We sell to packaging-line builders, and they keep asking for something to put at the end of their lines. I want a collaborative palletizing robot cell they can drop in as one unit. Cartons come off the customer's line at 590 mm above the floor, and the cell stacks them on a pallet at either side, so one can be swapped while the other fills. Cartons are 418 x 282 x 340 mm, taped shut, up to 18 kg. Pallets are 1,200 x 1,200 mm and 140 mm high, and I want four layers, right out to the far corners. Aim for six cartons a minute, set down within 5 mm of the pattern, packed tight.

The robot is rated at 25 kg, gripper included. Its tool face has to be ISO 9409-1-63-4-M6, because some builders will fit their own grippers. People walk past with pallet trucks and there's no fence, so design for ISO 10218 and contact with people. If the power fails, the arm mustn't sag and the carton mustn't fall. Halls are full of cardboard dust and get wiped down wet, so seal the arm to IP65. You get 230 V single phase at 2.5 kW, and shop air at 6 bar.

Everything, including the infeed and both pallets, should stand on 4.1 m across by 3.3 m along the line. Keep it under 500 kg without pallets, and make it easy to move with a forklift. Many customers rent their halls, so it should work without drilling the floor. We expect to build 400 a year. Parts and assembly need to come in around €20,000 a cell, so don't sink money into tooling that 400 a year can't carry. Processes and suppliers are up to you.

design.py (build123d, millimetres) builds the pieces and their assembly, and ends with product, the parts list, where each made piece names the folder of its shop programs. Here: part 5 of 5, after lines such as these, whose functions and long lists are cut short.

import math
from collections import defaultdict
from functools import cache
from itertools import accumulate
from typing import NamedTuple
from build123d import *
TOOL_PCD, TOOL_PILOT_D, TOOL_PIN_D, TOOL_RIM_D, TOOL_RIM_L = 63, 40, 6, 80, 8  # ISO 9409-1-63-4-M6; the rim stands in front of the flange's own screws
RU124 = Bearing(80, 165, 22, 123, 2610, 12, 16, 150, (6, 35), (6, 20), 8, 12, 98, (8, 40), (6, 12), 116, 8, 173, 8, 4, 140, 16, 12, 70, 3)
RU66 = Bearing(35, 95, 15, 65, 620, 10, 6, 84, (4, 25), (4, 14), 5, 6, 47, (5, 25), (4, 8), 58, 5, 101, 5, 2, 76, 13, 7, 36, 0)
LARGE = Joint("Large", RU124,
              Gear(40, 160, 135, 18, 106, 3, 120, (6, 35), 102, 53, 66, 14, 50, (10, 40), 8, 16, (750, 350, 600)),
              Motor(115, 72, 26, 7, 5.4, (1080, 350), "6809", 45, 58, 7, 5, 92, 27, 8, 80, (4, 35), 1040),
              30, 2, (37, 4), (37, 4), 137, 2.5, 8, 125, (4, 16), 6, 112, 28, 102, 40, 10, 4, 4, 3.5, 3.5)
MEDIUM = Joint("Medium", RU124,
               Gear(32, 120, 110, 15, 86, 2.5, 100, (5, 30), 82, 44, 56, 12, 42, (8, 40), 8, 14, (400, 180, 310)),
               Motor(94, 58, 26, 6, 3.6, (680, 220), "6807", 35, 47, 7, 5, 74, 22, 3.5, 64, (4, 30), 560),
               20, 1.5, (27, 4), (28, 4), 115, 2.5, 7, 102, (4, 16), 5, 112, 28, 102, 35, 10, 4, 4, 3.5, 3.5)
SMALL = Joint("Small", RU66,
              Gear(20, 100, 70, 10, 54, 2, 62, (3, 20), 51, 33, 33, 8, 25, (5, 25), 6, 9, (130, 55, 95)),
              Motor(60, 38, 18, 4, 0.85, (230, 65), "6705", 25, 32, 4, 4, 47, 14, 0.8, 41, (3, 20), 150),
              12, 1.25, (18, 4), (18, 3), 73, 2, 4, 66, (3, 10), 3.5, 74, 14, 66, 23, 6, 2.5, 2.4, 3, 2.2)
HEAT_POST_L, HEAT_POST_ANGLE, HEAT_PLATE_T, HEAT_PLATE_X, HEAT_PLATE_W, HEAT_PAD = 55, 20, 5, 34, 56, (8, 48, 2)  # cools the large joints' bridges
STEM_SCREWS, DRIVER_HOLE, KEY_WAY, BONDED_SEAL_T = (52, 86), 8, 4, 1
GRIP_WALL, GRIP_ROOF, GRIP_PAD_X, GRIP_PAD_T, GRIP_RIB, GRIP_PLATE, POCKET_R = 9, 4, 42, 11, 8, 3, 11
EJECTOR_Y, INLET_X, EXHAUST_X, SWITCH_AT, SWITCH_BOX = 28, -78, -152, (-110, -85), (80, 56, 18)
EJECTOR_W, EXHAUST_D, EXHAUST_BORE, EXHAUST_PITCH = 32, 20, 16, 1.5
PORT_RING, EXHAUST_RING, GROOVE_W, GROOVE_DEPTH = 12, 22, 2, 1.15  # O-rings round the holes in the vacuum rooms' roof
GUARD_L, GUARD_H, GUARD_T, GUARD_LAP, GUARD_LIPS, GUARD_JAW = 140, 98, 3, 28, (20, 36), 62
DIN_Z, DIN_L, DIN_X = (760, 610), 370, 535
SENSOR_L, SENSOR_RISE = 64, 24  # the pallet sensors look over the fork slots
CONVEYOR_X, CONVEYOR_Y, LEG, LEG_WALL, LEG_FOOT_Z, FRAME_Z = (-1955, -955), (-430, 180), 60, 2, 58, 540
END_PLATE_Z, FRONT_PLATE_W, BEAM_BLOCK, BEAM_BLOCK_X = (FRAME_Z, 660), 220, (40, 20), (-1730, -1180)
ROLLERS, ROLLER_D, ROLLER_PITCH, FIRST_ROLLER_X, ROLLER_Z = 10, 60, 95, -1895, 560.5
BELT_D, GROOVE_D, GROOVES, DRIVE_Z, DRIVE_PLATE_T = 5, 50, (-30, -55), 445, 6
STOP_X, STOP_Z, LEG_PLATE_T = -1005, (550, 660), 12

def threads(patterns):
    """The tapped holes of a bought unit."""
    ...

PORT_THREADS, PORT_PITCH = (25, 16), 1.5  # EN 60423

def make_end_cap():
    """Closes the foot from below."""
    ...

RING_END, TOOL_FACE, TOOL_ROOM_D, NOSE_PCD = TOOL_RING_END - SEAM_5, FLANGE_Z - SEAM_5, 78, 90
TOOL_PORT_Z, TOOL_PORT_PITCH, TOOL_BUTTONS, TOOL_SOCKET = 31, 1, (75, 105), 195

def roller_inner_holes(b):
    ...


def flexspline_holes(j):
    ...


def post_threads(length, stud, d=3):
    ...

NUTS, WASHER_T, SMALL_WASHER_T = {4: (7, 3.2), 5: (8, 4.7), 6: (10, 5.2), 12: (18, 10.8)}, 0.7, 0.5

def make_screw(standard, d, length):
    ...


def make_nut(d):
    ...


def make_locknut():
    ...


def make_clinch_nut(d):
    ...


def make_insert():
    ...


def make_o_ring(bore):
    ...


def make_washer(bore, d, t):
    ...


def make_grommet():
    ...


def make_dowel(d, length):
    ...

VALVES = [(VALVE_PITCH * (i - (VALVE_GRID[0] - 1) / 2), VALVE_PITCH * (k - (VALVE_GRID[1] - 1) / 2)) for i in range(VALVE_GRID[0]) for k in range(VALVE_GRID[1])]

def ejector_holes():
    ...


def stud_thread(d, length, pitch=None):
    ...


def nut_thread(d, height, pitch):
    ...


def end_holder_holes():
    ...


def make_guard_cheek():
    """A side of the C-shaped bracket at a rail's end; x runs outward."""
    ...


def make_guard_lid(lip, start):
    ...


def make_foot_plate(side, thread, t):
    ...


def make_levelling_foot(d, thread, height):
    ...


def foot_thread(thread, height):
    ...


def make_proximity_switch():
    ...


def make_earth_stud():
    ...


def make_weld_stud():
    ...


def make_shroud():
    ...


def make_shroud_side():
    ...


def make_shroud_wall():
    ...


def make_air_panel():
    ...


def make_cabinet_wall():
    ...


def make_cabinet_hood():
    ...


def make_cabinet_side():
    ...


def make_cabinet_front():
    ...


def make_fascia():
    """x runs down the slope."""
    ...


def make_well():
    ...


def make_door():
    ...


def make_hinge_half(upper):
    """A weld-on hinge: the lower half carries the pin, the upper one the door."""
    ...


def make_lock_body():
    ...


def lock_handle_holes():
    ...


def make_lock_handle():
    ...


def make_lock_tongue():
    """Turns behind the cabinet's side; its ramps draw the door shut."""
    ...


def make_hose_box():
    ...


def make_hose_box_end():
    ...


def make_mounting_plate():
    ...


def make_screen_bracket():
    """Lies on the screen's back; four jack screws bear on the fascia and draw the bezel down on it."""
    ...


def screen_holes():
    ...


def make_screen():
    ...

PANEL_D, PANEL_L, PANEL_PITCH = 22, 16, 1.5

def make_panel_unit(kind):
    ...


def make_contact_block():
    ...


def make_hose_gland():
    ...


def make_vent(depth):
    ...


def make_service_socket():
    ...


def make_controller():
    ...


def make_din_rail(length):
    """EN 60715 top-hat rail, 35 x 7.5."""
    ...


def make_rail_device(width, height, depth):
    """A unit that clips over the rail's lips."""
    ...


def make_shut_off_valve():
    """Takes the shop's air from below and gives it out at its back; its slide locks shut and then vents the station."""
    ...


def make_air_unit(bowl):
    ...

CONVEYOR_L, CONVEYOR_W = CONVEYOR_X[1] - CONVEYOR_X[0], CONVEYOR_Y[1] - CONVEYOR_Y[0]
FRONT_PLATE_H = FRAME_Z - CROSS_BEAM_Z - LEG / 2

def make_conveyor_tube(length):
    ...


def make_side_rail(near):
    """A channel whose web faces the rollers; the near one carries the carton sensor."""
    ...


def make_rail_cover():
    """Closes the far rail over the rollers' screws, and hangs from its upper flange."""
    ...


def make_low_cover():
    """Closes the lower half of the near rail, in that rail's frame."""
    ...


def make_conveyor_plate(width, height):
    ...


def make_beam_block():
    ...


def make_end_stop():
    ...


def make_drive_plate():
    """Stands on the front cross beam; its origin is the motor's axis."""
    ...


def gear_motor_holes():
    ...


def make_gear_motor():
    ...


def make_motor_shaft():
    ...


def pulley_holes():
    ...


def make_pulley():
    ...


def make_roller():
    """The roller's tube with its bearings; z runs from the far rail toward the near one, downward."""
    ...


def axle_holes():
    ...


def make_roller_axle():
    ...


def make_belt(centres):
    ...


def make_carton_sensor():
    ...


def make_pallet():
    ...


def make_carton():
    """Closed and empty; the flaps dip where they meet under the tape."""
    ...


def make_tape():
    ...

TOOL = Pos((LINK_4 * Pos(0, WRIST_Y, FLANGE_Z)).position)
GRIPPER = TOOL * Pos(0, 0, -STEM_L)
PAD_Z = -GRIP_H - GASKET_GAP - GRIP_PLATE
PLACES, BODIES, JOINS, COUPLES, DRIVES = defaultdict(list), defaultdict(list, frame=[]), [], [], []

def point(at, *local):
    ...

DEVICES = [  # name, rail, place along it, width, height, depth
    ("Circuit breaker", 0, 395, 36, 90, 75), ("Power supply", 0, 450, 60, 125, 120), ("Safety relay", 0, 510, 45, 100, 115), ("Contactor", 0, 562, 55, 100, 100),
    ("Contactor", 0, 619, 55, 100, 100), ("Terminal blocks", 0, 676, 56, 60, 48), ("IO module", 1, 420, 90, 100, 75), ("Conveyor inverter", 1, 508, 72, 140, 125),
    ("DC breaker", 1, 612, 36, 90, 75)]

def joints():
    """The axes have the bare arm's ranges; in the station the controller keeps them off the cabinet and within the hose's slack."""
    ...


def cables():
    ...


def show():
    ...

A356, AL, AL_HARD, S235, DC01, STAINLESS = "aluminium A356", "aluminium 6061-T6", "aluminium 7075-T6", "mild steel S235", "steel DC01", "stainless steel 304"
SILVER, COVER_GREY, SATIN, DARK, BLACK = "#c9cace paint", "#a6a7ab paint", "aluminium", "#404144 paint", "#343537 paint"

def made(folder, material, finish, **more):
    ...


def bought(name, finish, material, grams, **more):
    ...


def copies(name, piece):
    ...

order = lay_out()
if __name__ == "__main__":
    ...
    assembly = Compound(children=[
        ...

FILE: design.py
        *copies("Guard tray", make_guard_lid(GUARD_LIPS[1], 0)),  # Guard tray
        *copies("Guard roof", make_guard_lid(GUARD_LIPS[0], 22)),  # Guard roof
        *copies("Guard cheek", make_guard_cheek()),  # Guard cheek
        *copies("Conveyor leg", make_conveyor_tube(FRAME_Z - LEG_FOOT_Z)),  # Conveyor leg
        *copies("Conveyor beam", make_conveyor_tube(CONVEYOR_L - 2 * LEG)),  # Conveyor beam
        *copies("Conveyor cross beam", make_conveyor_tube(CONVEYOR_W - 2 * LEG)),  # Conveyor cross beam
        *copies("Conveyor foot plate", make_foot_plate(LEG, 12, LEG_PLATE_T)),  # Conveyor foot plate
        *copies("Near side rail", make_side_rail(True)),  # Near side rail
        *copies("Far side rail", make_side_rail(False)),  # Far side rail
        *copies("Rail cover", make_rail_cover()),  # Rail cover
        *copies("Near rail cover", make_low_cover()),  # Near rail cover
        *copies("End stop", make_end_stop()),  # End stop
        *copies("End plate", make_conveyor_plate(CONVEYOR_W, END_PLATE_Z[1] - END_PLATE_Z[0])),  # End plate
        *copies("Front plate", make_conveyor_plate(FRONT_PLATE_W, FRONT_PLATE_H)),  # Front plate
        *copies("Beam block", make_beam_block()),  # Beam block
        *copies("Drive plate", make_drive_plate()),  # Drive plate
        *copies("Shroud", make_shroud()),  # Shroud
        *copies("Shroud side", make_shroud_side()),  # Shroud side
        *copies("Shroud wall", make_shroud_wall()),  # Shroud wall
        *copies("Air panel", make_air_panel()),  # Air panel
        *copies("Hose box", make_hose_box()),  # Hose box
        *copies("Hose box end", make_hose_box_end()),  # Hose box end
        *copies("Fascia", make_fascia()),  # Fascia
        *copies("Cabinet hood", make_cabinet_hood()),  # Cabinet hood
        *copies("Cabinet side", make_cabinet_side()),  # Cabinet side
        *copies("Cabinet front", make_cabinet_front()),  # Cabinet front
        *copies("Cabinet wall", make_cabinet_wall()),  # Cabinet wall
        *copies("Door", make_door()),  # Door
        *copies("Mounting plate", make_mounting_plate()),  # Mounting plate
        *copies("Screen bracket", make_screen_bracket()),  # Screen bracket
        *copies("Switch well", make_well()),  # Switch well
        *copies("Base levelling foot", make_levelling_foot(80, 16, 92)),  # Base levelling foot
        *copies("Conveyor levelling foot", make_levelling_foot(80, 12, 110)),  # Conveyor levelling foot
        *copies("Pallet sensor", make_proximity_switch()),  # Pallet sensor
        *copies("Toothed washer", make_washer(6.4, 11, WASHER_T)),  # Toothed washer
        *copies("Bonded seal", make_washer(6.1, 11, BONDED_SEAL_T)),  # Bonded seal
        *copies("Toothed washer M4", make_washer(4.3, 8, SMALL_WASHER_T)),  # Toothed washer M4
        *copies("Grommet", make_grommet()),  # Grommet
        *copies("Earth stud", make_earth_stud()),  # Earth stud
        *copies("Weld stud", make_weld_stud()),  # Weld stud
        *copies("Insert M3x4", make_insert()),  # Insert M3x4
        *copies("O-ring", make_o_ring(TOOL_ROOM_D)),  # O-ring
        *copies("Port O-ring", make_o_ring(PORT_RING)),  # Port O-ring
        *copies("Exhaust O-ring", make_o_ring(EXHAUST_RING)),  # Exhaust O-ring
        *copies("Locknut M5", make_locknut()),  # Locknut M5
        *copies("Clinch nut M3", make_clinch_nut(3)),  # Clinch nut M3
        *copies("Clinch nut M4", make_clinch_nut(4)),  # Clinch nut M4
        *copies("Clinch nut M6", make_clinch_nut(6)),  # Clinch nut M6
        *copies("Foot end cap", make_end_cap()),  # Foot end cap
        *copies("Inlet gland", make_panel_unit("gland")),  # Inlet gland
        *copies("USB port", make_panel_unit("port")),  # USB port
        *copies("Push button", make_panel_unit("button")),  # Push button
        *copies("Emergency stop button", make_panel_unit("stop")),  # Emergency stop button
        *copies("Isolator handle", make_panel_unit("isolator")),  # Isolator handle
        *copies("Signal lamp", make_panel_unit("lamp")),  # Signal lamp
        *copies("Stop contact block", make_contact_block()),  # Stop contact block
        *copies("Isolator switch", make_contact_block()),  # Isolator switch
        *copies("Touchscreen", make_screen()),  # Touchscreen
        *copies("Exhaust filter", make_vent(22)),  # Exhaust filter
        *copies("Filter fan", make_vent(60)),  # Filter fan
        *copies("Robot controller", make_controller()),  # Robot controller
        *copies("Long mounting rail", make_din_rail(DIN_L)),  # Long mounting rail
        *copies("Circuit breaker", make_rail_device(*DEVICES[0][3:])),  # Circuit breaker
        *copies("Power supply", make_rail_device(*DEVICES[1][3:])),  # Power supply
        *copies("Safety relay", make_rail_device(*DEVICES[2][3:])),  # Safety relay
        *copies("Contactor", make_rail_device(*DEVICES[3][3:])),  # Contactor
        *copies("Terminal blocks", make_rail_device(*DEVICES[5][3:])),  # Terminal blocks
        *copies("IO module", make_rail_device(*DEVICES[6][3:])),  # IO module
        *copies("Conveyor inverter", make_rail_device(*DEVICES[7][3:])),  # Conveyor inverter
        *copies("DC breaker", make_rail_device(*DEVICES[8][3:])),  # DC breaker
        *copies("Filter regulator", make_air_unit(True)),  # Filter regulator
        *copies("Valve block", make_air_unit(False)),  # Valve block
        *copies("Shut-off valve", make_shut_off_valve()),  # Shut-off valve
        *copies("Hinge pin half", make_hinge_half(False)),  # Hinge pin half
        *copies("Hinge socket half", make_hinge_half(True)),  # Hinge socket half
        *copies("Lock body", make_lock_body()),  # Lock body
        *copies("Lock handle", make_lock_handle()),  # Lock handle
        *copies("Lock tongue", make_lock_tongue()),  # Lock tongue
        *copies("Hose gland", make_hose_gland()),  # Hose gland
        *copies("Service socket", make_service_socket()),  # Service socket
        *copies("Gear motor", make_gear_motor()),  # Gear motor
        *copies("Gear motor shaft", make_motor_shaft()),  # Gear motor shaft
        *copies("Belt pulley", make_pulley()),  # Belt pulley
        *copies("Roller", make_roller()),  # Roller
        *copies("Roller axle", make_roller_axle()),  # Roller axle
        *copies("Roller belt", make_belt(ROLLER_PITCH)),  # Roller belt
        *copies("Drive belt", make_belt(ROLLER_Z - DRIVE_Z)),  # Drive belt
        *copies("Carton sensor", make_carton_sensor()),  # Carton sensor
        *copies("Pallet", make_pallet()),  # Pallet
        *copies("Carton", make_carton()),  # Carton
        *copies("Packing tape", make_tape()),  # Packing tape
        *copies("Button screw M3x5", make_screw("ISO7380", 3, 5)),  # Button screw M3x5
        *copies("Button screw M3x6", make_screw("ISO7380", 3, 6)),  # Button screw M3x6
        *copies("Button screw M3x8", make_screw("ISO7380", 3, 8)),  # Button screw M3x8
        *copies("Button screw M4x8", make_screw("ISO7380", 4, 8)),  # Button screw M4x8
        *copies("Button screw M5x8", make_screw("ISO7380", 5, 8)),  # Button screw M5x8
        *copies("Button screw M6x10", make_screw("ISO7380", 6, 10)),  # Button screw M6x10
        *copies("Cap screw M3x6", make_screw("ISO4762", 3, 6)),  # Cap screw M3x6
        *copies("Cap screw M3x10", make_screw("ISO4762", 3, 10)),  # Cap screw M3x10
        *copies("Cap screw M3x16", make_screw("ISO4762", 3, 16)),  # Cap screw M3x16
        *copies("Cap screw M3x20", make_screw("ISO4762", 3, 20)),  # Cap screw M3x20
        *copies("Cap screw M4x8", make_screw("ISO4762", 4, 8)),  # Cap screw M4x8
        *copies("Cap screw M4x10", make_screw("ISO4762", 4, 10)),  # Cap screw M4x10
        *copies("Cap screw M4x14", make_screw("ISO4762", 4, 14)),  # Cap screw M4x14
        *copies("Cap screw M4x16", make_screw("ISO4762", 4, 16)),  # Cap screw M4x16
        *copies("Cap screw M4x25", make_screw("ISO4762", 4, 25)),  # Cap screw M4x25
        *copies("Cap screw M4x30", make_screw("ISO4762", 4, 30)),  # Cap screw M4x30
        *copies("Cap screw M4x35", make_screw("ISO4762", 4, 35)),  # Cap screw M4x35
        *copies("Cap screw M5x12", make_screw("ISO4762", 5, 12)),  # Cap screw M5x12
        *copies("Cap screw M5x16", make_screw("ISO4762", 5, 16)),  # Cap screw M5x16
        *copies("Cap screw M5x25", make_screw("ISO4762", 5, 25)),  # Cap screw M5x25
        *copies("Cap screw M5x30", make_screw("ISO4762", 5, 30)),  # Cap screw M5x30
        *copies("Cap screw M5x40", make_screw("ISO4762", 5, 40)),  # Cap screw M5x40
        *copies("Cap screw M6x8", make_screw("ISO4762", 6, 8)),  # Cap screw M6x8
        *copies("Cap screw M6x16", make_screw("ISO4762", 6, 16)),  # Cap screw M6x16
        *copies("Cap screw M6x20", make_screw("ISO4762", 6, 20)),  # Cap screw M6x20
        *copies("Cap screw M6x35", make_screw("ISO4762", 6, 35)),  # Cap screw M6x35
        *copies("Cap screw M8x16", make_screw("ISO4762", 8, 16)),  # Cap screw M8x16
        *copies("Cap screw M8x40", make_screw("ISO4762", 8, 40)),  # Cap screw M8x40
        *copies("Cap screw M10x40", make_screw("ISO4762", 10, 40)),  # Cap screw M10x40
        *copies("Cap screw M12x30", make_screw("ISO4762", 12, 30)),  # Cap screw M12x30
        *copies("Cap screw M12x45", make_screw("ISO4762", 12, 45)),  # Cap screw M12x45
        *copies("Countersunk screw M3x8", make_screw("ISO10642", 3, 8)),  # Countersunk screw M3x8
        *copies("Countersunk screw M3x10", make_screw("ISO10642", 3, 10)),  # Countersunk screw M3x10
        *copies("Countersunk screw M5x12", make_screw("ISO10642", 5, 12)),  # Countersunk screw M5x12
        *copies("Countersunk screw M6x16", make_screw("ISO10642", 6, 16)),  # Countersunk screw M6x16
        *copies("Dowel 4x8", make_dowel(4, 8)),  # Dowel 4x8
        *copies("Dowel 6x12", make_dowel(6, 12)),  # Dowel 6x12
        *copies("Dowel 8x20", make_dowel(8, 20)),  # Dowel 8x20
        *copies("Nut M4", make_nut(4)),  # Nut M4
        *copies("Nut M6", make_nut(6)),  # Nut M6
        *copies("Nut M12", make_nut(12)),  # Nut M12
        *copies("Set screw M4x8", make_screw("ISO4026", 4, 8)),  # Set screw M4x8
        *copies("Set screw M4x40", make_screw("ISO4026", 4, 40)),  # Set screw M4x40
    ])

    # Thread lock isn't listed: every screw on the arm, the gripper and the conveyor goes in with it
    # Nor are the steel shims for the rails' feet: they come loose with each cell, and the floor decides how many go under
    product = {
        "name": "Collaborative palletizing robot station, five axes, 25 kg",
        "yearly": 400,
        "pieces": {
            "Foot": made("foot", A356, SILVER),
            "Shoulder housing": made("shoulder_housing", A356, SILVER),
            "Upper arm": made("upper_arm", A356, SILVER),
            "Elbow housing": made("elbow_housing", A356, SILVER),
            "Forearm tube": made("forearm_tube", A356, SILVER),
            "Forearm head": made("forearm_head", A356, SILVER),
            "Wrist housing": made("wrist_housing", A356, SILVER),
            "Shoulder cover": made("shoulder_cover", "PC-ABS", COVER_GREY),
            "Shoulder gasket": made("shoulder_gasket", "rubber EPDM", "grey rubber"),
            "Lower arm cover": made("lower_arm_cover", "PC-ABS", COVER_GREY),
            "Lower arm gasket": made("lower_arm_gasket", "rubber EPDM", "grey rubber"),
            "Upper arm cover": made("upper_arm_cover", "PC-ABS", COVER_GREY),
            "Upper arm gasket": made("upper_arm_gasket", "rubber EPDM", "grey rubber"),
            "Elbow cover": made("elbow_cover", "PC-ABS", COVER_GREY),
            "Elbow gasket": made("elbow_gasket", "rubber EPDM", "grey rubber"),
            "Forearm cover": made("forearm_cover", "PC-ABS", COVER_GREY),
            "Forearm gasket": made("forearm_gasket", "rubber EPDM", "grey rubber"),
            "Wrist cap": made("wrist_cap", "PC-ABS", SILVER),
            "Wrist cap gasket": made("wrist_cap_gasket", "rubber EPDM", "grey rubber"),
            "Port gasket": made("port_gasket", "rubber EPDM", "grey rubber"),
            "Red ring": made("red_ring", AL, "#c8161d paint"),
            "Bright band": made("bright_band", AL, "chrome"),
            "Tool ring": made("tool_ring", AL, "chrome"),
            "Tool flange": made("tool_flange", AL, "aluminium"),
            "Tool board": made("tool_board", "FR4", "#1d6b3a plastic"),
            "Connector block": made("connector_block", AL, "aluminium"),
            "Power socket": bought("power socket M25x1.5, 48 V 70 A, with its plug", "nickel", "brass", 190, threads=stud_thread(PORT_THREADS[0], 14.5, PORT_PITCH)),
            "Signal socket": bought("signal socket M16x1.5, 8 pins, with its plug", "nickel", "brass", 50, threads=stud_thread(PORT_THREADS[1], 10, PORT_PITCH)),
            "Tool socket": bought("tool socket M8x1, 24 V 1 A, 6 pins", "nickel", "brass", 6, threads=stud_thread(8, 6, TOOL_PORT_PITCH)),
            "Guiding button": bought("sealed push button M10x1 24 V", "black plastic", "PA6", 4, threads=stud_thread(10, 18, TOOL_PORT_PITCH)),
            "Large motor housing": made("large_motor_housing", AL, "aluminium"),
            "Large rear flange": made("large_rear_flange", AL, "aluminium"),
            "Large torque sensor": made("large_torque_sensor", AL_HARD, "aluminium"),
            "Large output flange": made("large_output_flange", AL_HARD, "aluminium"),
            "Large rotor shaft": made("large_rotor_shaft", "alloy steel 42CrMo4", "steel"),
            "Large cable tube": made("large_cable_tube", STAINLESS, "stainless steel"),
            "Large stator": bought("frameless servo motor 115x26 48 V 5.4 N m", "copper", "steel", LARGE.motor.grams[0]),
            "Large rotor": bought("frameless servo motor 115x26 48 V 5.4 N m", "blackened steel", "steel", LARGE.motor.grams[1]),
            "Large circular spline": bought("strain wave gear CSG-40-160, size 40, 160:1, with bore and boss to order", "steel", "steel", LARGE.gear.grams[0]),
            "Large flexspline": bought("strain wave gear CSG-40-160, size 40, 160:1, with bore and boss to order", "steel", "steel", LARGE.gear.grams[1], threads=threads(flexspline_holes(LARGE))),
            "Large wave generator": bought("strain wave gear CSG-40-160, size 40, 160:1, with bore and boss to order", "steel", "steel", LARGE.gear.grams[2]),
            "Large ball bearing inner ring": bought("deep groove ball bearing 6809 45x58x7", "steel", "steel", 20),
            "Large ball bearing outer ring": bought("deep groove ball bearing 6809 45x58x7", "steel", "steel", 20),
            "Large tube bearing inner ring": bought("deep groove ball bearing 6706 30x37x4, sealed", "steel", "steel", 4),
            "Large tube bearing outer ring": bought("deep groove ball bearing 6706 30x37x4, sealed", "steel", "steel", 4),
            "Large shaft seal": bought("radial shaft seal 45x58x5 NBR", "black rubber", "rubber NBR", 8),
            "Large tube seal": bought("radial shaft seal 30x37x4 NBR", "black rubber", "rubber NBR", 3),
            "Large cable sleeve": bought("PA12 sleeve 26x0.5, cut to length", "white plastic", "PA12", 7),
            "Large wave spring": bought("wave spring washer for a 58 mm bearing", "blackened steel", "spring steel", 0.6, flexible=True),
            "Large brake": bought("spring-applied brake 24 V 8 N m", "blackened steel", "steel", LARGE.motor.brake_grams),
            "Large brake disc": bought("spring-applied brake 24 V 8 N m", "steel", "steel", 70),
            "Large motor encoder ring": bought("magnetic encoder ring 54 mm, 17 bit", "black plastic", "steel", 21),
            "Large output encoder ring": bought("absolute encoder ring 40 mm, 20 bit", "black plastic", "steel", 12),
            "Large encoder board": bought("dual encoder read head 82 mm 3.3 V", "#1d6b3a plastic", "FR4", 24),
            "Large strain gauges": bought("strain gauge foil for 137 mm, four full bridges", "#c98a2b plastic", "polyimide", 2),
            "Medium motor housing": made("medium_motor_housing", AL, "aluminium"),
            "Medium rear flange": made("medium_rear_flange", AL, "aluminium"),
            "Medium torque sensor": made("medium_torque_sensor", AL_HARD, "aluminium"),
            "Medium output flange": made("medium_output_flange", AL_HARD, "aluminium"),
            "Medium rotor shaft": made("medium_rotor_shaft", "alloy steel 42CrMo4", "steel"),
            "Medium cable tube": made("medium_cable_tube", STAINLESS, "stainless steel"),
            "Medium stator": bought("frameless servo motor 94x26 48 V 3.6 N m", "copper", "steel", MEDIUM.motor.grams[0]),
            "Medium rotor": bought("frameless servo motor 94x26 48 V 3.6 N m", "blackened steel", "steel", MEDIUM.motor.grams[1]),
            "Medium circular spline": bought("strain wave gear CSG-32-120, size 32, 120:1, with bore and boss to order", "steel", "steel", MEDIUM.gear.grams[0]),
            "Medium flexspline": bought("strain wave gear CSG-32-120, size 32, 120:1, with bore and boss to order", "steel", "steel", MEDIUM.gear.grams[1], threads=threads(flexspline_holes(MEDIUM))),
            "Medium wave generator": bought("strain wave gear CSG-32-120, size 32, 120:1, with bore and boss to order", "steel", "steel", MEDIUM.gear.grams[2]),
            "Medium ball bearing inner ring": bought("deep groove ball bearing 6807 35x47x7", "steel", "steel", 14),
            "Medium ball bearing outer ring": bought("deep groove ball bearing 6807 35x47x7", "steel", "steel", 14),
            "Medium tube bearing inner ring": bought("deep groove ball bearing 6704 20x27x4, sealed", "steel", "steel", 3),
            "Medium tube bearing outer ring": bought("deep groove ball bearing 6704 20x27x4, sealed", "steel", "steel", 3),
            "Medium shaft seal": bought("radial shaft seal 35x47x5 NBR", "black rubber", "rubber NBR", 6),
            "Medium tube seal": bought("radial shaft seal 20x28x4 NBR", "black rubber", "rubber NBR", 2),
            "Medium cable sleeve": bought("PA12 sleeve 17x0.5, cut to length", "white plastic", "PA12", 5),
            "Medium wave spring": bought("wave spring washer for a 47 mm bearing", "blackened steel", "spring steel", 0.5, flexible=True),
            "Medium brake": bought("spring-applied brake 24 V 3.5 N m", "blackened steel", "steel", MEDIUM.motor.brake_grams),
            "Medium brake disc": bought("spring-applied brake 24 V 3.5 N m", "steel", "steel", 50),
            "Medium motor encoder ring": bought("magnetic encoder ring 44 mm, 17 bit", "black plastic", "steel", 14),
            "Medium output encoder ring": bought("absolute encoder ring 30 mm, 20 bit", "black plastic", "steel", 8),
            "Medium encoder board": bought("dual encoder read head 64 mm 3.3 V", "#1d6b3a plastic", "FR4", 16),
            "Medium strain gauges": bought("strain gauge foil for 115 mm, four full bridges", "#c98a2b plastic", "polyimide", 2),
            "Small motor housing": made("small_motor_housing", AL, "aluminium"),
            "Small rear flange": made("small_rear_flange", AL, "aluminium"),
            "Small torque sensor": made("small_torque_sensor", AL_HARD, "aluminium"),
            "Small output flange": made("small_output_flange", AL_HARD, "aluminium"),
            "Small rotor shaft": made("small_rotor_shaft", "alloy steel 42CrMo4", "steel"),
            "Small cable tube": made("small_cable_tube", STAINLESS, "stainless steel"),
            "Small stator": bought("frameless servo motor 60x18 48 V 0.85 N m", "copper", "steel", SMALL.motor.grams[0]),
            "Small rotor": bought("frameless servo motor 60x18 48 V 0.85 N m", "blackened steel", "steel", SMALL.motor.grams[1]),
            "Small circular spline": bought("strain wave gear CSG-20-100, size 20, 100:1, with bore and boss to order", "steel", "steel", SMALL.gear.grams[0]),
            "Small flexspline": bought("strain wave gear CSG-20-100, size 20, 100:1, with bore and boss to order", "steel", "steel", SMALL.gear.grams[1], threads=threads(flexspline_holes(SMALL))),
            "Small wave generator": bought("strain wave gear CSG-20-100, size 20, 100:1, with bore and boss to order", "steel", "steel", SMALL.gear.grams[2]),
            "Small ball bearing inner ring": bought("deep groove ball bearing 6705 25x32x4", "steel", "steel", 4),
            "Small ball bearing outer ring": bought("deep groove ball bearing 6705 25x32x4", "steel", "steel", 4),
            "Small tube bearing inner ring": bought("deep groove ball bearing 6701 12x18x4, sealed", "steel", "steel", 1.5),
            "Small tube bearing outer ring": bought("deep groove ball bearing 6701 12x18x4, sealed", "steel", "steel", 1.5),
            "Small shaft seal": bought("radial shaft seal 25x32x4 NBR", "black rubber", "rubber NBR", 2),
            "Small tube seal": bought("radial shaft seal 12x18x3 NBR", "black rubber", "rubber NBR", 1),
            "Small cable sleeve": bought("PA12 sleeve 9.5x0.5, cut to length", "white plastic", "PA12", 2),
            "Small wave spring": bought("wave spring washer for a 32 mm bearing", "blackened steel", "spring steel", 0.3, flexible=True),
            "Small brake": bought("spring-applied brake 24 V 0.8 N m", "blackened steel", "steel", SMALL.motor.brake_grams),
            "Small brake disc": bought("spring-applied brake 24 V 0.8 N m", "steel", "steel", 15),
            "Small motor encoder ring": bought("magnetic encoder ring 34 mm, 17 bit", "black plastic", "steel", 7),
            "Small output encoder ring": bought("absolute encoder ring 22 mm, 20 bit", "black plastic", "steel", 4),
            "Small encoder board": bought("dual encoder read head 37 mm 3.3 V", "#1d6b3a plastic", "FR4", 8),
            "Small strain gauges": bought("strain gauge foil for 73 mm, four full bridges", "#c98a2b plastic", "polyimide", 2),
            "Large crossed roller outer ring": bought("crossed roller bearing 80x165x22 (size RU124), drilled to order", "steel", "steel", 0.58 * RU124.grams),
            "Large crossed roller inner ring": bought("crossed roller bearing 80x165x22 (size RU124), drilled to order", "steel", "steel", 0.42 * RU124.grams, threads=threads(roller_inner_holes(RU124))),
            "Large face seal": bought("axial lip seal 165x173 NBR", "black rubber", "rubber NBR", 20),
            "Large post": bought("hexagon standoff M3x40, male-female", "brass", "brass", 8, threads=post_threads(LARGE.post_l, 6)),
            "Medium post": bought("hexagon standoff M3x35, male-female", "brass", "brass", 7, threads=post_threads(MEDIUM.post_l, 6)),
            "Large spacer": bought("hexagon standoff M3x10, male-female", "brass", "brass", 1.7, threads=post_threads(LARGE.spacer_l, 6)),
            "Large drive board": made("large_drive_board", "FR4", "#1d6b3a plastic"),
            "Large cable grip": bought("slit rubber grommet for a 28 mm hole and three cables", "black rubber", "rubber EPDM", 4),
            "Heat plate": made("heat_plate", AL, "aluminium"),
            "Heat post": bought("hexagon standoff M5x55, male-female", "aluminium", "aluminium", 12, threads=post_threads(HEAT_POST_L, 6, 5)),
            "Heat pad": bought("self-adhesive thermal gap pad 8x48x2, 3 W/mK", "grey rubber", "silicone rubber", 2),
            "Hub ring": made("hub_ring", STAINLESS, "stainless steel"),
            "Small crossed roller outer ring": bought("crossed roller bearing 35x95x15 (size RU66), drilled to order", "steel", "steel", 0.58 * RU66.grams),
            "Small crossed roller inner ring": bought("crossed roller bearing 35x95x15 (size RU66), drilled to order", "steel", "steel", 0.42 * RU66.grams, threads=threads(roller_inner_holes(RU66))),
            "Small face seal": bought("axial lip seal 95x101 NBR", "black rubber", "rubber NBR", 5),
            "Small post": bought("hexagon standoff M3x23, male-female", "brass", "brass", 5, threads=post_threads(SMALL.post_l, 3.5)),
            "Small spacer": bought("hexagon standoff M3x6, male-female", "brass", "brass", 1.0, threads=post_threads(SMALL.spacer_l, 6)),
            "Small drive board": made("small_drive_board", "FR4", "#1d6b3a plastic"),
            "Small cable grip": bought("slit rubber grommet for a 14 mm hole and three cables", "black rubber", "rubber EPDM", 1),
            "Stem flange": made("stem_flange", AL, SATIN),
            "Stem tube": made("stem_tube", AL, SATIN),
            "Stem foot": made("stem_foot", AL, SATIN),
            "Gripper body": made("gripper_body", AL, SATIN),
            "Valve plate": made("valve_plate", AL, SATIN),
            "Gripper gasket": made("gripper_gasket", "rubber EPDM", "grey rubber"),
            "Foam pad": made("foam_pad", "foam", "black rubber"),
            "Hose bracket": made("hose_bracket", STAINLESS, "stainless steel"),
            "Check valve": bought("ball check valve cartridge 10 mm", "brass", "acetal", 2),
            "Ejector": bought("multistage vacuum ejector 4 bar 180 L/min, using 120 L/min of air, with suction screen", "black plastic", "PA6", 95, threads=threads(ejector_holes())),
            "Air fitting": bought("push-in fitting M10 for 8 mm tube", "nickel", "brass", 18, threads=stud_thread(10, 12)),
            "Silencer": bought("flat wire-mesh silencer M20x1.5, 16 mm bore", "nickel", "aluminium", 12, threads=stud_thread(EXHAUST_D, 12, EXHAUST_PITCH)),
            "Vacuum switch": bought("vacuum switch 24 V 1 W", "aluminium", "aluminium", 120, threads=stud_thread(10, 12, 1)),
            "Zone switch": bought("miniature vacuum switch M10 24 V 0.5 W", "nickel", "brass", 20, threads=stud_thread(10, 9, 1)),
            "Panel nut M10": bought("lock nut M10x1", "nickel", "brass", 3, threads=nut_thread(10, 4, 1)),
            "Panel nut M22": bought("panel nut M22x1.5", "black plastic", "PA6", 3, threads=nut_thread(PANEL_D, 6, PANEL_PITCH)),
            "Panel nut M40": bought("lock nut M40x1.5", "black plastic", "PA6", 8, threads=nut_thread(40, 7, PANEL_PITCH)),
            "Hose holder": bought("conduit holder 30 mm", "black plastic", "PA6", 55),
            "End holder": bought("conduit end clamp 30 mm", "aluminium", "aluminium", 90, threads=threads(end_holder_holes())),
            "Shoulder strap": made("shoulder_strap", STAINLESS, "chrome", flexible=True),
            "Shoulder clamp leg": made("shoulder_clamp_leg", STAINLESS, "chrome"),
            "Shoulder clamp liner": bought("self-adhesive EPDM strip 2 mm, 660 long", "black rubber", "rubber EPDM", 50),
            "Upper arm strap": made("upper_arm_strap", STAINLESS, "chrome", flexible=True),
            "Upper arm clamp leg": made("upper_arm_clamp_leg", STAINLESS, "chrome"),
            "Upper arm clamp liner": bought("self-adhesive EPDM strip 2 mm, 528 long", "black rubber", "rubber EPDM", 40),
            "Forearm strap": made("forearm_strap", STAINLESS, "chrome", flexible=True),
            "Forearm clamp leg": made("forearm_clamp_leg", STAINLESS, "chrome"),
            "Forearm clamp liner": bought("self-adhesive EPDM strip 2 mm, 450 long", "black rubber", "rubber EPDM", 30),
            "Wrist strap": made("wrist_strap", STAINLESS, "chrome", flexible=True),
            "Wrist clamp leg": made("wrist_clamp_leg", STAINLESS, "chrome"),
            "Wrist clamp liner": bought("self-adhesive EPDM strip 2 mm, 364 long", "black rubber", "rubber EPDM", 25),
            "Deck": made("deck", S235, BLACK),
            "Front tube": made("front_tube", S235, BLACK),
            "Corner tube": made("corner_tube", S235, BLACK),
            "Inner tube": made("inner_tube", S235, BLACK),
            "Sensor tube": made("sensor_tube", S235, BLACK),
            "Fork tube": made("fork_tube", S235, BLACK),
            "Rear beam": made("rear_beam", S235, BLACK),
            "Floor tab": made("floor_tab", S235, BLACK),
            "Foot boss": made("foot_boss", S235, BLACK),
            "Column pad": made("column_pad", S235, BLACK),
            "Column foot": made("column_foot", S235, BLACK),
            "Column": made("column", S235, BLACK),
            "Column top plate": made("column_top_plate", S235, BLACK),
            "Rail guide": made("rail_guide", S235, BLACK),
            "Side stop": made("side_stop", S235, BLACK),
            "Rail stop": made("rail_stop", S235, SILVER),
            "Belt guard": made("belt_guard", DC01, BLACK),
            "Belt guard face": made("belt_guard_face", DC01, BLACK),
            "Hose box lug": made("hose_box_lug", DC01, DARK),
            "Rail foot": made("floor_tab", S235, SILVER),
            "Locator rail": made("locator_rail", S235, SILVER),
            "Guard tray": made("guard_tray", S235, SILVER),

            "Guard roof": made("guard_roof", S235, SILVER),
            "Guard cheek": made("guard_cheek", S235, SILVER),
            "Conveyor leg": made("conveyor_leg", S235, SILVER),
            "Conveyor beam": made("conveyor_beam", S235, SILVER),
            "Conveyor cross beam": made("conveyor_cross_beam", S235, SILVER),
            "Conveyor foot plate": made("conveyor_foot_plate", S235, SILVER),
            "Near side rail": made("near_side_rail", S235, SILVER),
            "Far side rail": made("far_side_rail", S235, SILVER),
            "Rail cover": made("rail_cover", S235, SILVER),
            "Near rail cover": made("near_rail_cover", S235, SILVER),
            "End stop": made("end_stop", S235, SILVER),
            "End plate": made("end_plate", S235, SILVER),
            "Front plate": made("front_plate", S235, SILVER),
            "Beam block": made("beam_block", S235, SILVER),
            "Drive plate": made("drive_plate", S235, SILVER),
            "Shroud": made("shroud", DC01, DARK),
            "Shroud side": made("shroud_side", DC01, DARK),
            "Shroud wall": made("shroud_wall", DC01, DARK),
            "Air panel": made("air_panel", DC01, DARK),
            "Hose box": made("hose_box", DC01, DARK),
            "Hose box end": made("hose_box_end", DC01, DARK),
            "Fascia": made("fascia", DC01, DARK),
            "Cabinet hood": made("cabinet_hood", DC01, SILVER),
            "Cabinet side": made("cabinet_side", DC01, SILVER),
            "Cabinet front": made("cabinet_front", DC01, SILVER),
            "Cabinet wall": made("cabinet_wall", DC01, SILVER),
            "Door": made("door", DC01, SILVER),
            "Mounting plate": made("mounting_plate", DC01, SILVER),
            "Screen bracket": made("screen_bracket", DC01, SILVER),
            "Switch well": made("switch_well", AL, "aluminium", inside="black paint"),
            "Base levelling foot": bought("levelling foot M16, 80 mm, with hex socket and locking patch", "black plastic", "steel", 330, threads=foot_thread(16, 92)),
            "Conveyor levelling foot": bought("levelling foot M12, 80 mm", "black plastic", "steel", 240, threads=foot_thread(12, 110)),
            "Pallet sensor": bought("photoelectric sensor M12x1 24 V 0.5 W, with hexagon head and plug", "nickel", "brass", 30, threads=stud_thread(12, SENSOR_L, 1)),
            "Toothed washer": bought("toothed lock washer DIN 6798 A 6.4", "zinc steel", "spring steel", 0.4),
            "Bonded seal": bought("bonded sealing washer M6, self-centring", "zinc steel", "steel", 0.5),
            "Toothed washer M4": bought("toothed lock washer DIN 6798 A 4.3", "zinc steel", "spring steel", 0.2),
            "Grommet": bought("rubber grommet for a 16 mm hole", "black rubber", "rubber EPDM", 2),
            "Earth stud": bought("weld stud M6x14 for earth lugs", "copper", "mild steel S235", 5, threads=[{"male": True, "d": 6, "pitch": 1, "from": [0, 0, 3], "to": [0, 0, 14]}]),
            "Weld stud": bought("weld stud M4x12", "copper", "mild steel S235", 1.1, threads=[{"male": True, "d": 4, "pitch": 0.7, "from": [0, 0, 1], "to": [0, 0, 12]}]),
            "Insert M3x4": {"bought": "INSERT M3x4"},
            "O-ring": {"bought": "ORING 78x1.5"},
            "Port O-ring": {"bought": "ORING 12x1.5"},
            "Exhaust O-ring": {"bought": "ORING 22x1.5"},
            "Locknut M5": {"bought": "ISO7040 M5"},
            "Clinch nut M3": {"bought": "CLINCH M3"},
            "Clinch nut M4": {"bought": "CLINCH M4"},
            "Clinch nut M6": {"bought": "CLINCH M6"},
            "Foot end cap": bought("rubber-coated end cap 180x12 NBR", "black rubber", "rubber NBR", 260),
            "Inlet gland": bought("cable gland M22 with strain relief", "black plastic", "PA6", 15, threads=stud_thread(PANEL_D, PANEL_L, PANEL_PITCH)),
            "USB port": bought("USB panel port 22 mm with cap", "black plastic", "PA6", 25, threads=stud_thread(PANEL_D, PANEL_L, PANEL_PITCH)),
            "Push button": bought("push button 22 mm 24 V", "stainless steel", "stainless steel", 30, threads=stud_thread(PANEL_D, PANEL_L, PANEL_PITCH)),
            "Emergency stop button": bought("emergency stop button 22 mm, 40 mm head", "#d8281e plastic", "PA6", 40, threads=stud_thread(PANEL_D, PANEL_L, PANEL_PITCH)),
            "Isolator handle": bought("isolator handle 22 mm, lockable", "#d8281e plastic", "PA6", 60, threads=stud_thread(PANEL_D, PANEL_L, PANEL_PITCH)),
            "Signal lamp": bought("LED dome lamp 24 V 2 W", "white plastic", "PC", 70, threads=stud_thread(PANEL_D, PANEL_L, PANEL_PITCH)),
            "Stop contact block": bought("contact block, two positive-opening contacts 24 V 6 A", "black plastic", "PA6", 45, threads=nut_thread(PANEL_D, PANEL_L, PANEL_PITCH)),
            "Isolator switch": bought("two-pole isolator 230 V 25 A", "grey plastic", "PA6", 110, threads=nut_thread(PANEL_D, PANEL_L, PANEL_PITCH)),
            "Touchscreen": bought("13.3 inch capacitive panel PC 24 V 25 W", "#2c2d30 plastic", "aluminium", 2300, threads=threads(screen_holes())),
            "Exhaust filter": bought("snap-in exhaust filter 148 mm", "#c3c5ca plastic", "ABS", 170),
            "Filter fan": bought("snap-in filter fan 148 mm 24 V 5 W", "#c3c5ca plastic", "ABS", 480),
            "Robot controller": bought("robot controller 230 V 3 kW with 48 V supply, braking shunt and safety controller", "light grey paint", "steel", 17000),
            "Long mounting rail": bought("EN 60715 rail 35x7.5, 370 long", "zinc steel", "steel", 120),
            "Circuit breaker": bought("two-pole circuit breaker 230 V C16", "white plastic", "PA6", 230),
            "Power supply": bought("rail power supply 230 V to 24 V 92 W, limited to 3.8 A", "aluminium", "PA6", 550),
            "Safety relay": bought("two-channel safety relay 24 V 3 W, with instant and off-delayed contacts", "yellow plastic", "PA6", 250),
            "Contactor": bought("DC contactor 48 V 80 A with mirror contact, coil 24 V 4 W", "grey plastic", "PA6", 600),
            "Terminal blocks": bought("terminal blocks 4 mm2 with earth terminals", "grey plastic", "PA6", 120),
            "IO module": bought("fieldbus module 24 V 5 W, 32 inputs and 32 outputs", "grey plastic", "PA6", 300),
            "Conveyor inverter": bought("inverter 230 V 200 W with safe torque off", "dark grey plastic", "PA6", 800),
            "DC breaker": bought("two-pole circuit breaker 60 V DC C50", "white plastic", "PA6", 250),
            "Filter regulator": bought("filter regulator G1/2 8 bar with automatic drain and pressure switch", "aluminium", "aluminium", 550),
            "Valve block": bought("two solenoid valves 24 V 2 W, normally open, on a manifold", "aluminium", "aluminium", 450),
            "Shut-off valve": bought("lockable shut-off and dump valve G1/2 10 bar", "aluminium", "aluminium", 330),
            "Hinge pin half": bought("weld-on hinge 12x80", "silver paint", "mild steel S235", 55),
            "Hinge socket half": bought("weld-on hinge 12x80", "silver paint", "mild steel S235", 40),
            "Lock body": bought("quarter-turn cabinet lock with stops and detent", "dark grey plastic", "zinc", 90, threads=stud_thread(PANEL_D, 14, PANEL_PITCH)),
            "Lock handle": bought("quarter-turn cabinet lock with stops and detent", "chrome", "zinc", 50, threads=threads(lock_handle_holes())),
            "Lock tongue": bought("lock tongue 40 mm", "zinc steel", "steel", 35),
            "Hose gland": bought("conduit gland M40 for 30 mm hose", "black plastic", "PA6", 35, threads=stud_thread(40, 12, PANEL_PITCH)),
            "Service socket": bought("snap-in Ethernet socket", "black plastic", "PA6", 10),
            "Gear motor": bought("gear motor 230 V 90 W, 15:1, 100 rpm, with encoder", "black paint", "aluminium", 4200, threads=threads(gear_motor_holes())),
            "Gear motor shaft": bought("gear motor 230 V 90 W, 15:1, 100 rpm, with encoder", "steel", "steel", 50),
            "Belt pulley": bought("round belt pulley 60 mm, 12 mm bore with flat", "aluminium", "aluminium", 140, threads=threads(pulley_holes())),
            "Roller": bought("conveyor roller 60x490 with two belt grooves and ball bearings", "dark grey plastic", "steel", 1150),
            "Roller axle": bought("conveyor roller 60x490 with two belt grooves and ball bearings", "zinc steel", "steel", 580, threads=threads(axle_holes())),
            "Roller belt": bought("round belt 5x330, stretched to 363", "green rubber", "TPU", 9),
            "Drive belt": bought("round belt 5x368, stretched to 404", "green rubber", "TPU", 10),
            "Carton sensor": bought("photoelectric sensor 24 V 0.5 W", "light grey plastic", "ABS", 20),
            "Pallet": bought("plastic pallet 1200x1200", "#3a3b3d plastic", "HDPE", 16000, prop=True),
            "Carton": bought("carton 418x282x340, empty", "#b8935f plastic", "card", 700, prop=True),
            "Packing tape": bought("gummed paper tape 48 mm", "#9d8f7c plastic", "card", 20, prop=True),
            "Button screw M3x5": {"bought": "ISO7380 M3x5"},
            "Button screw M3x6": {"bought": "ISO7380 M3x6"},
            "Button screw M3x8": {"bought": "ISO7380 M3x8"},
            "Button screw M4x8": {"bought": "ISO7380 M4x8"},
            "Button screw M5x8": {"bought": "ISO7380 M5x8"},
            "Button screw M6x10": {"bought": "ISO7380 M6x10"},
            "Cap screw M3x6": {"bought": "ISO4762 M3x6"},
            "Cap screw M3x10": {"bought": "ISO4762 M3x10"},
            "Cap screw M3x16": {"bought": "ISO4762 M3x16"},
            "Cap screw M3x20": {"bought": "ISO4762 M3x20"},
            "Cap screw M4x8": {"bought": "ISO4762 M4x8"},
            "Cap screw M4x10": {"bought": "ISO4762 M4x10"},
            "Cap screw M4x14": {"bought": "ISO4762 M4x14"},
            "Cap screw M4x16": {"bought": "ISO4762 M4x16"},
            "Cap screw M4x25": {"bought": "ISO4762 M4x25"},
            "Cap screw M4x30": {"bought": "ISO4762 M4x30"},
            "Cap screw M4x35": {"bought": "ISO4762 M4x35"},
            "Cap screw M5x12": {"bought": "ISO4762 M5x12"},
            "Cap screw M5x16": {"bought": "ISO4762 M5x16"},
            "Cap screw M5x25": {"bought": "ISO4762 M5x25"},
            "Cap screw M5x30": {"bought": "ISO4762 M5x30"},
            "Cap screw M5x40": {"bought": "ISO4762 M5x40"},
            "Cap screw M6x8": {"bought": "ISO4762 M6x8"},
            "Cap screw M6x16": {"bought": "ISO4762 M6x16"},
            "Cap screw M6x20": {"bought": "ISO4762 M6x20"},
            "Cap screw M6x35": {"bought": "ISO4762 M6x35"},
            "Cap screw M8x16": {"bought": "ISO4762 M8x16"},
            "Cap screw M8x40": {"bought": "ISO4762 M8x40"},
            "Cap screw M10x40": {"bought": "ISO4762 M10x40"},
            "Cap screw M12x30": {"bought": "ISO4762 M12x30"},
            "Cap screw M12x45": {"bought": "ISO4762 M12x45"},
            "Countersunk screw M3x8": {"bought": "ISO10642 M3x8"},
            "Countersunk screw M3x10": {"bought": "ISO10642 M3x10"},
            "Countersunk screw M5x12": {"bought": "ISO10642 M5x12"},
            "Countersunk screw M6x16": {"bought": "ISO10642 M6x16"},
            "Dowel 4x8": {"bought": "ISO2338 4x8"},
            "Dowel 6x12": {"bought": "ISO2338 6x12"},
            "Dowel 8x20": {"bought": "ISO2338 8x20"},
            "Nut M4": {"bought": "ISO4032 M4"},
            "Nut M6": {"bought": "ISO4032 M6"},
            "Nut M12": {"bought": "ISO4032 M12"},
            "Set screw M4x8": {"bought": "ISO4026 M4x8"},
            "Set screw M4x40": bought("long set screw M4x40 with flat point, for panel clamps", "blackened steel", "steel", 3.1, threads=stud_thread(4, 40)),
        },
        "bodies": dict(BODIES),
        "joins": JOINS,
        "joints": joints(),
        "stops": [{"joint": "door", "at": 0, "between": ["Door-1", "Cabinet side-1"]}, {"joint": "door", "at": 180, "between": ["Lock handle-1", "Shroud side-1"]}],
        "couples": COUPLES,
        # axis 2 holds 750 N m stretched out, where the arm only creeps, and about 520 as the cubic mean of a cycle to the pallet's far corner.
        # Its brake holds 8 N m x 160 = 1,280, which is 1.7 times the most.
        "drives": DRIVES,
        "tools": [{"on": "Tool flange-1", "at": point(TOOL, 0, 0, 0), "payload_kg": 20}],
        # Rails and what they feed:
        #   230 V 16 A: inlet gland, isolator, breaker, terminals; from there the controller (3 kW), the 24 V supply and the conveyor's inverter (90 W motor).
        #   Earth: from the terminals to a stud each on mounting plate, door, deck, column, shroud and the isolator's well; to the arm and the conveyor's stud in their power cables.
        #   48 V, 19 A at most as a mean and 38 A for seconds, the limit set in the controller: 50 A breaker, two 80 A DC contactors in series, 70 A socket, then from drive board
        #     to drive board in 6 mm2 FEP cores to axis 3, and behind that board's 15 A fuse in 1.5 mm2 to axes 4 and 5 and the tool board.
        #     Each drive board runs its motor, switches its brake (24 V to lift it, 12 V to hold it open) and reads its encoders and torque sensor.
        #     Motors: 0.12, 0.16 and 0.1 N m per ampere of crest, so 40, 40 and 41 V at top speed. Through gears of 75 %, 762, 400 and 102 N m take 53, 28 and 14 A;
        #     the large board gives 60 A and the small one 15. The five joints lose about 250 W as heat; the braking shunt takes what the load gives back.
        #     The tool board makes 24 V 0.6 A for the tool socket, and reads the socket's inputs and the guiding buttons for the bus.
        #   24 V 3.8 A: power supply; safety relay, contactor coils, touchscreen, fan, and the IO module with buttons, lamps, valves, pallet and carton sensors and vacuum switches.
        #   Stop, category 1: the button works the two contacts of its block, which drop the safety relay. Its instant contacts make the controller brake the arm
        #     with the motors and close the brakes, and take the inverter's torque off; its delayed ones then open both contactors. The open valves keep the vacuum.
        #   Air: lockable shut-off and dump valve, filter regulator, two valves, two ejectors.
        "cables": cables(),
        "order": order,
        "show": show(),
        # The flow is the suction from a mouth of the pad to its ejector: its 0.7 bar lie under the air's pressure, not over it
        "spec": {"grams": 415000, "volts": 230, "watts": 2500, "mates": [["Tool flange-1", f"PCD {TOOL_PCD}"]],
                 "flows": [{"of": "air", "bar": 0.7, "in": point(GRIPPER, *VALVES[0], PAD_Z + 3), "out": point(GRIPPER, (INLET_X + EXHAUST_X) / 2, EJECTOR_Y, -GRIP_ROOF - 12), "bore": 2.5}]},
    }
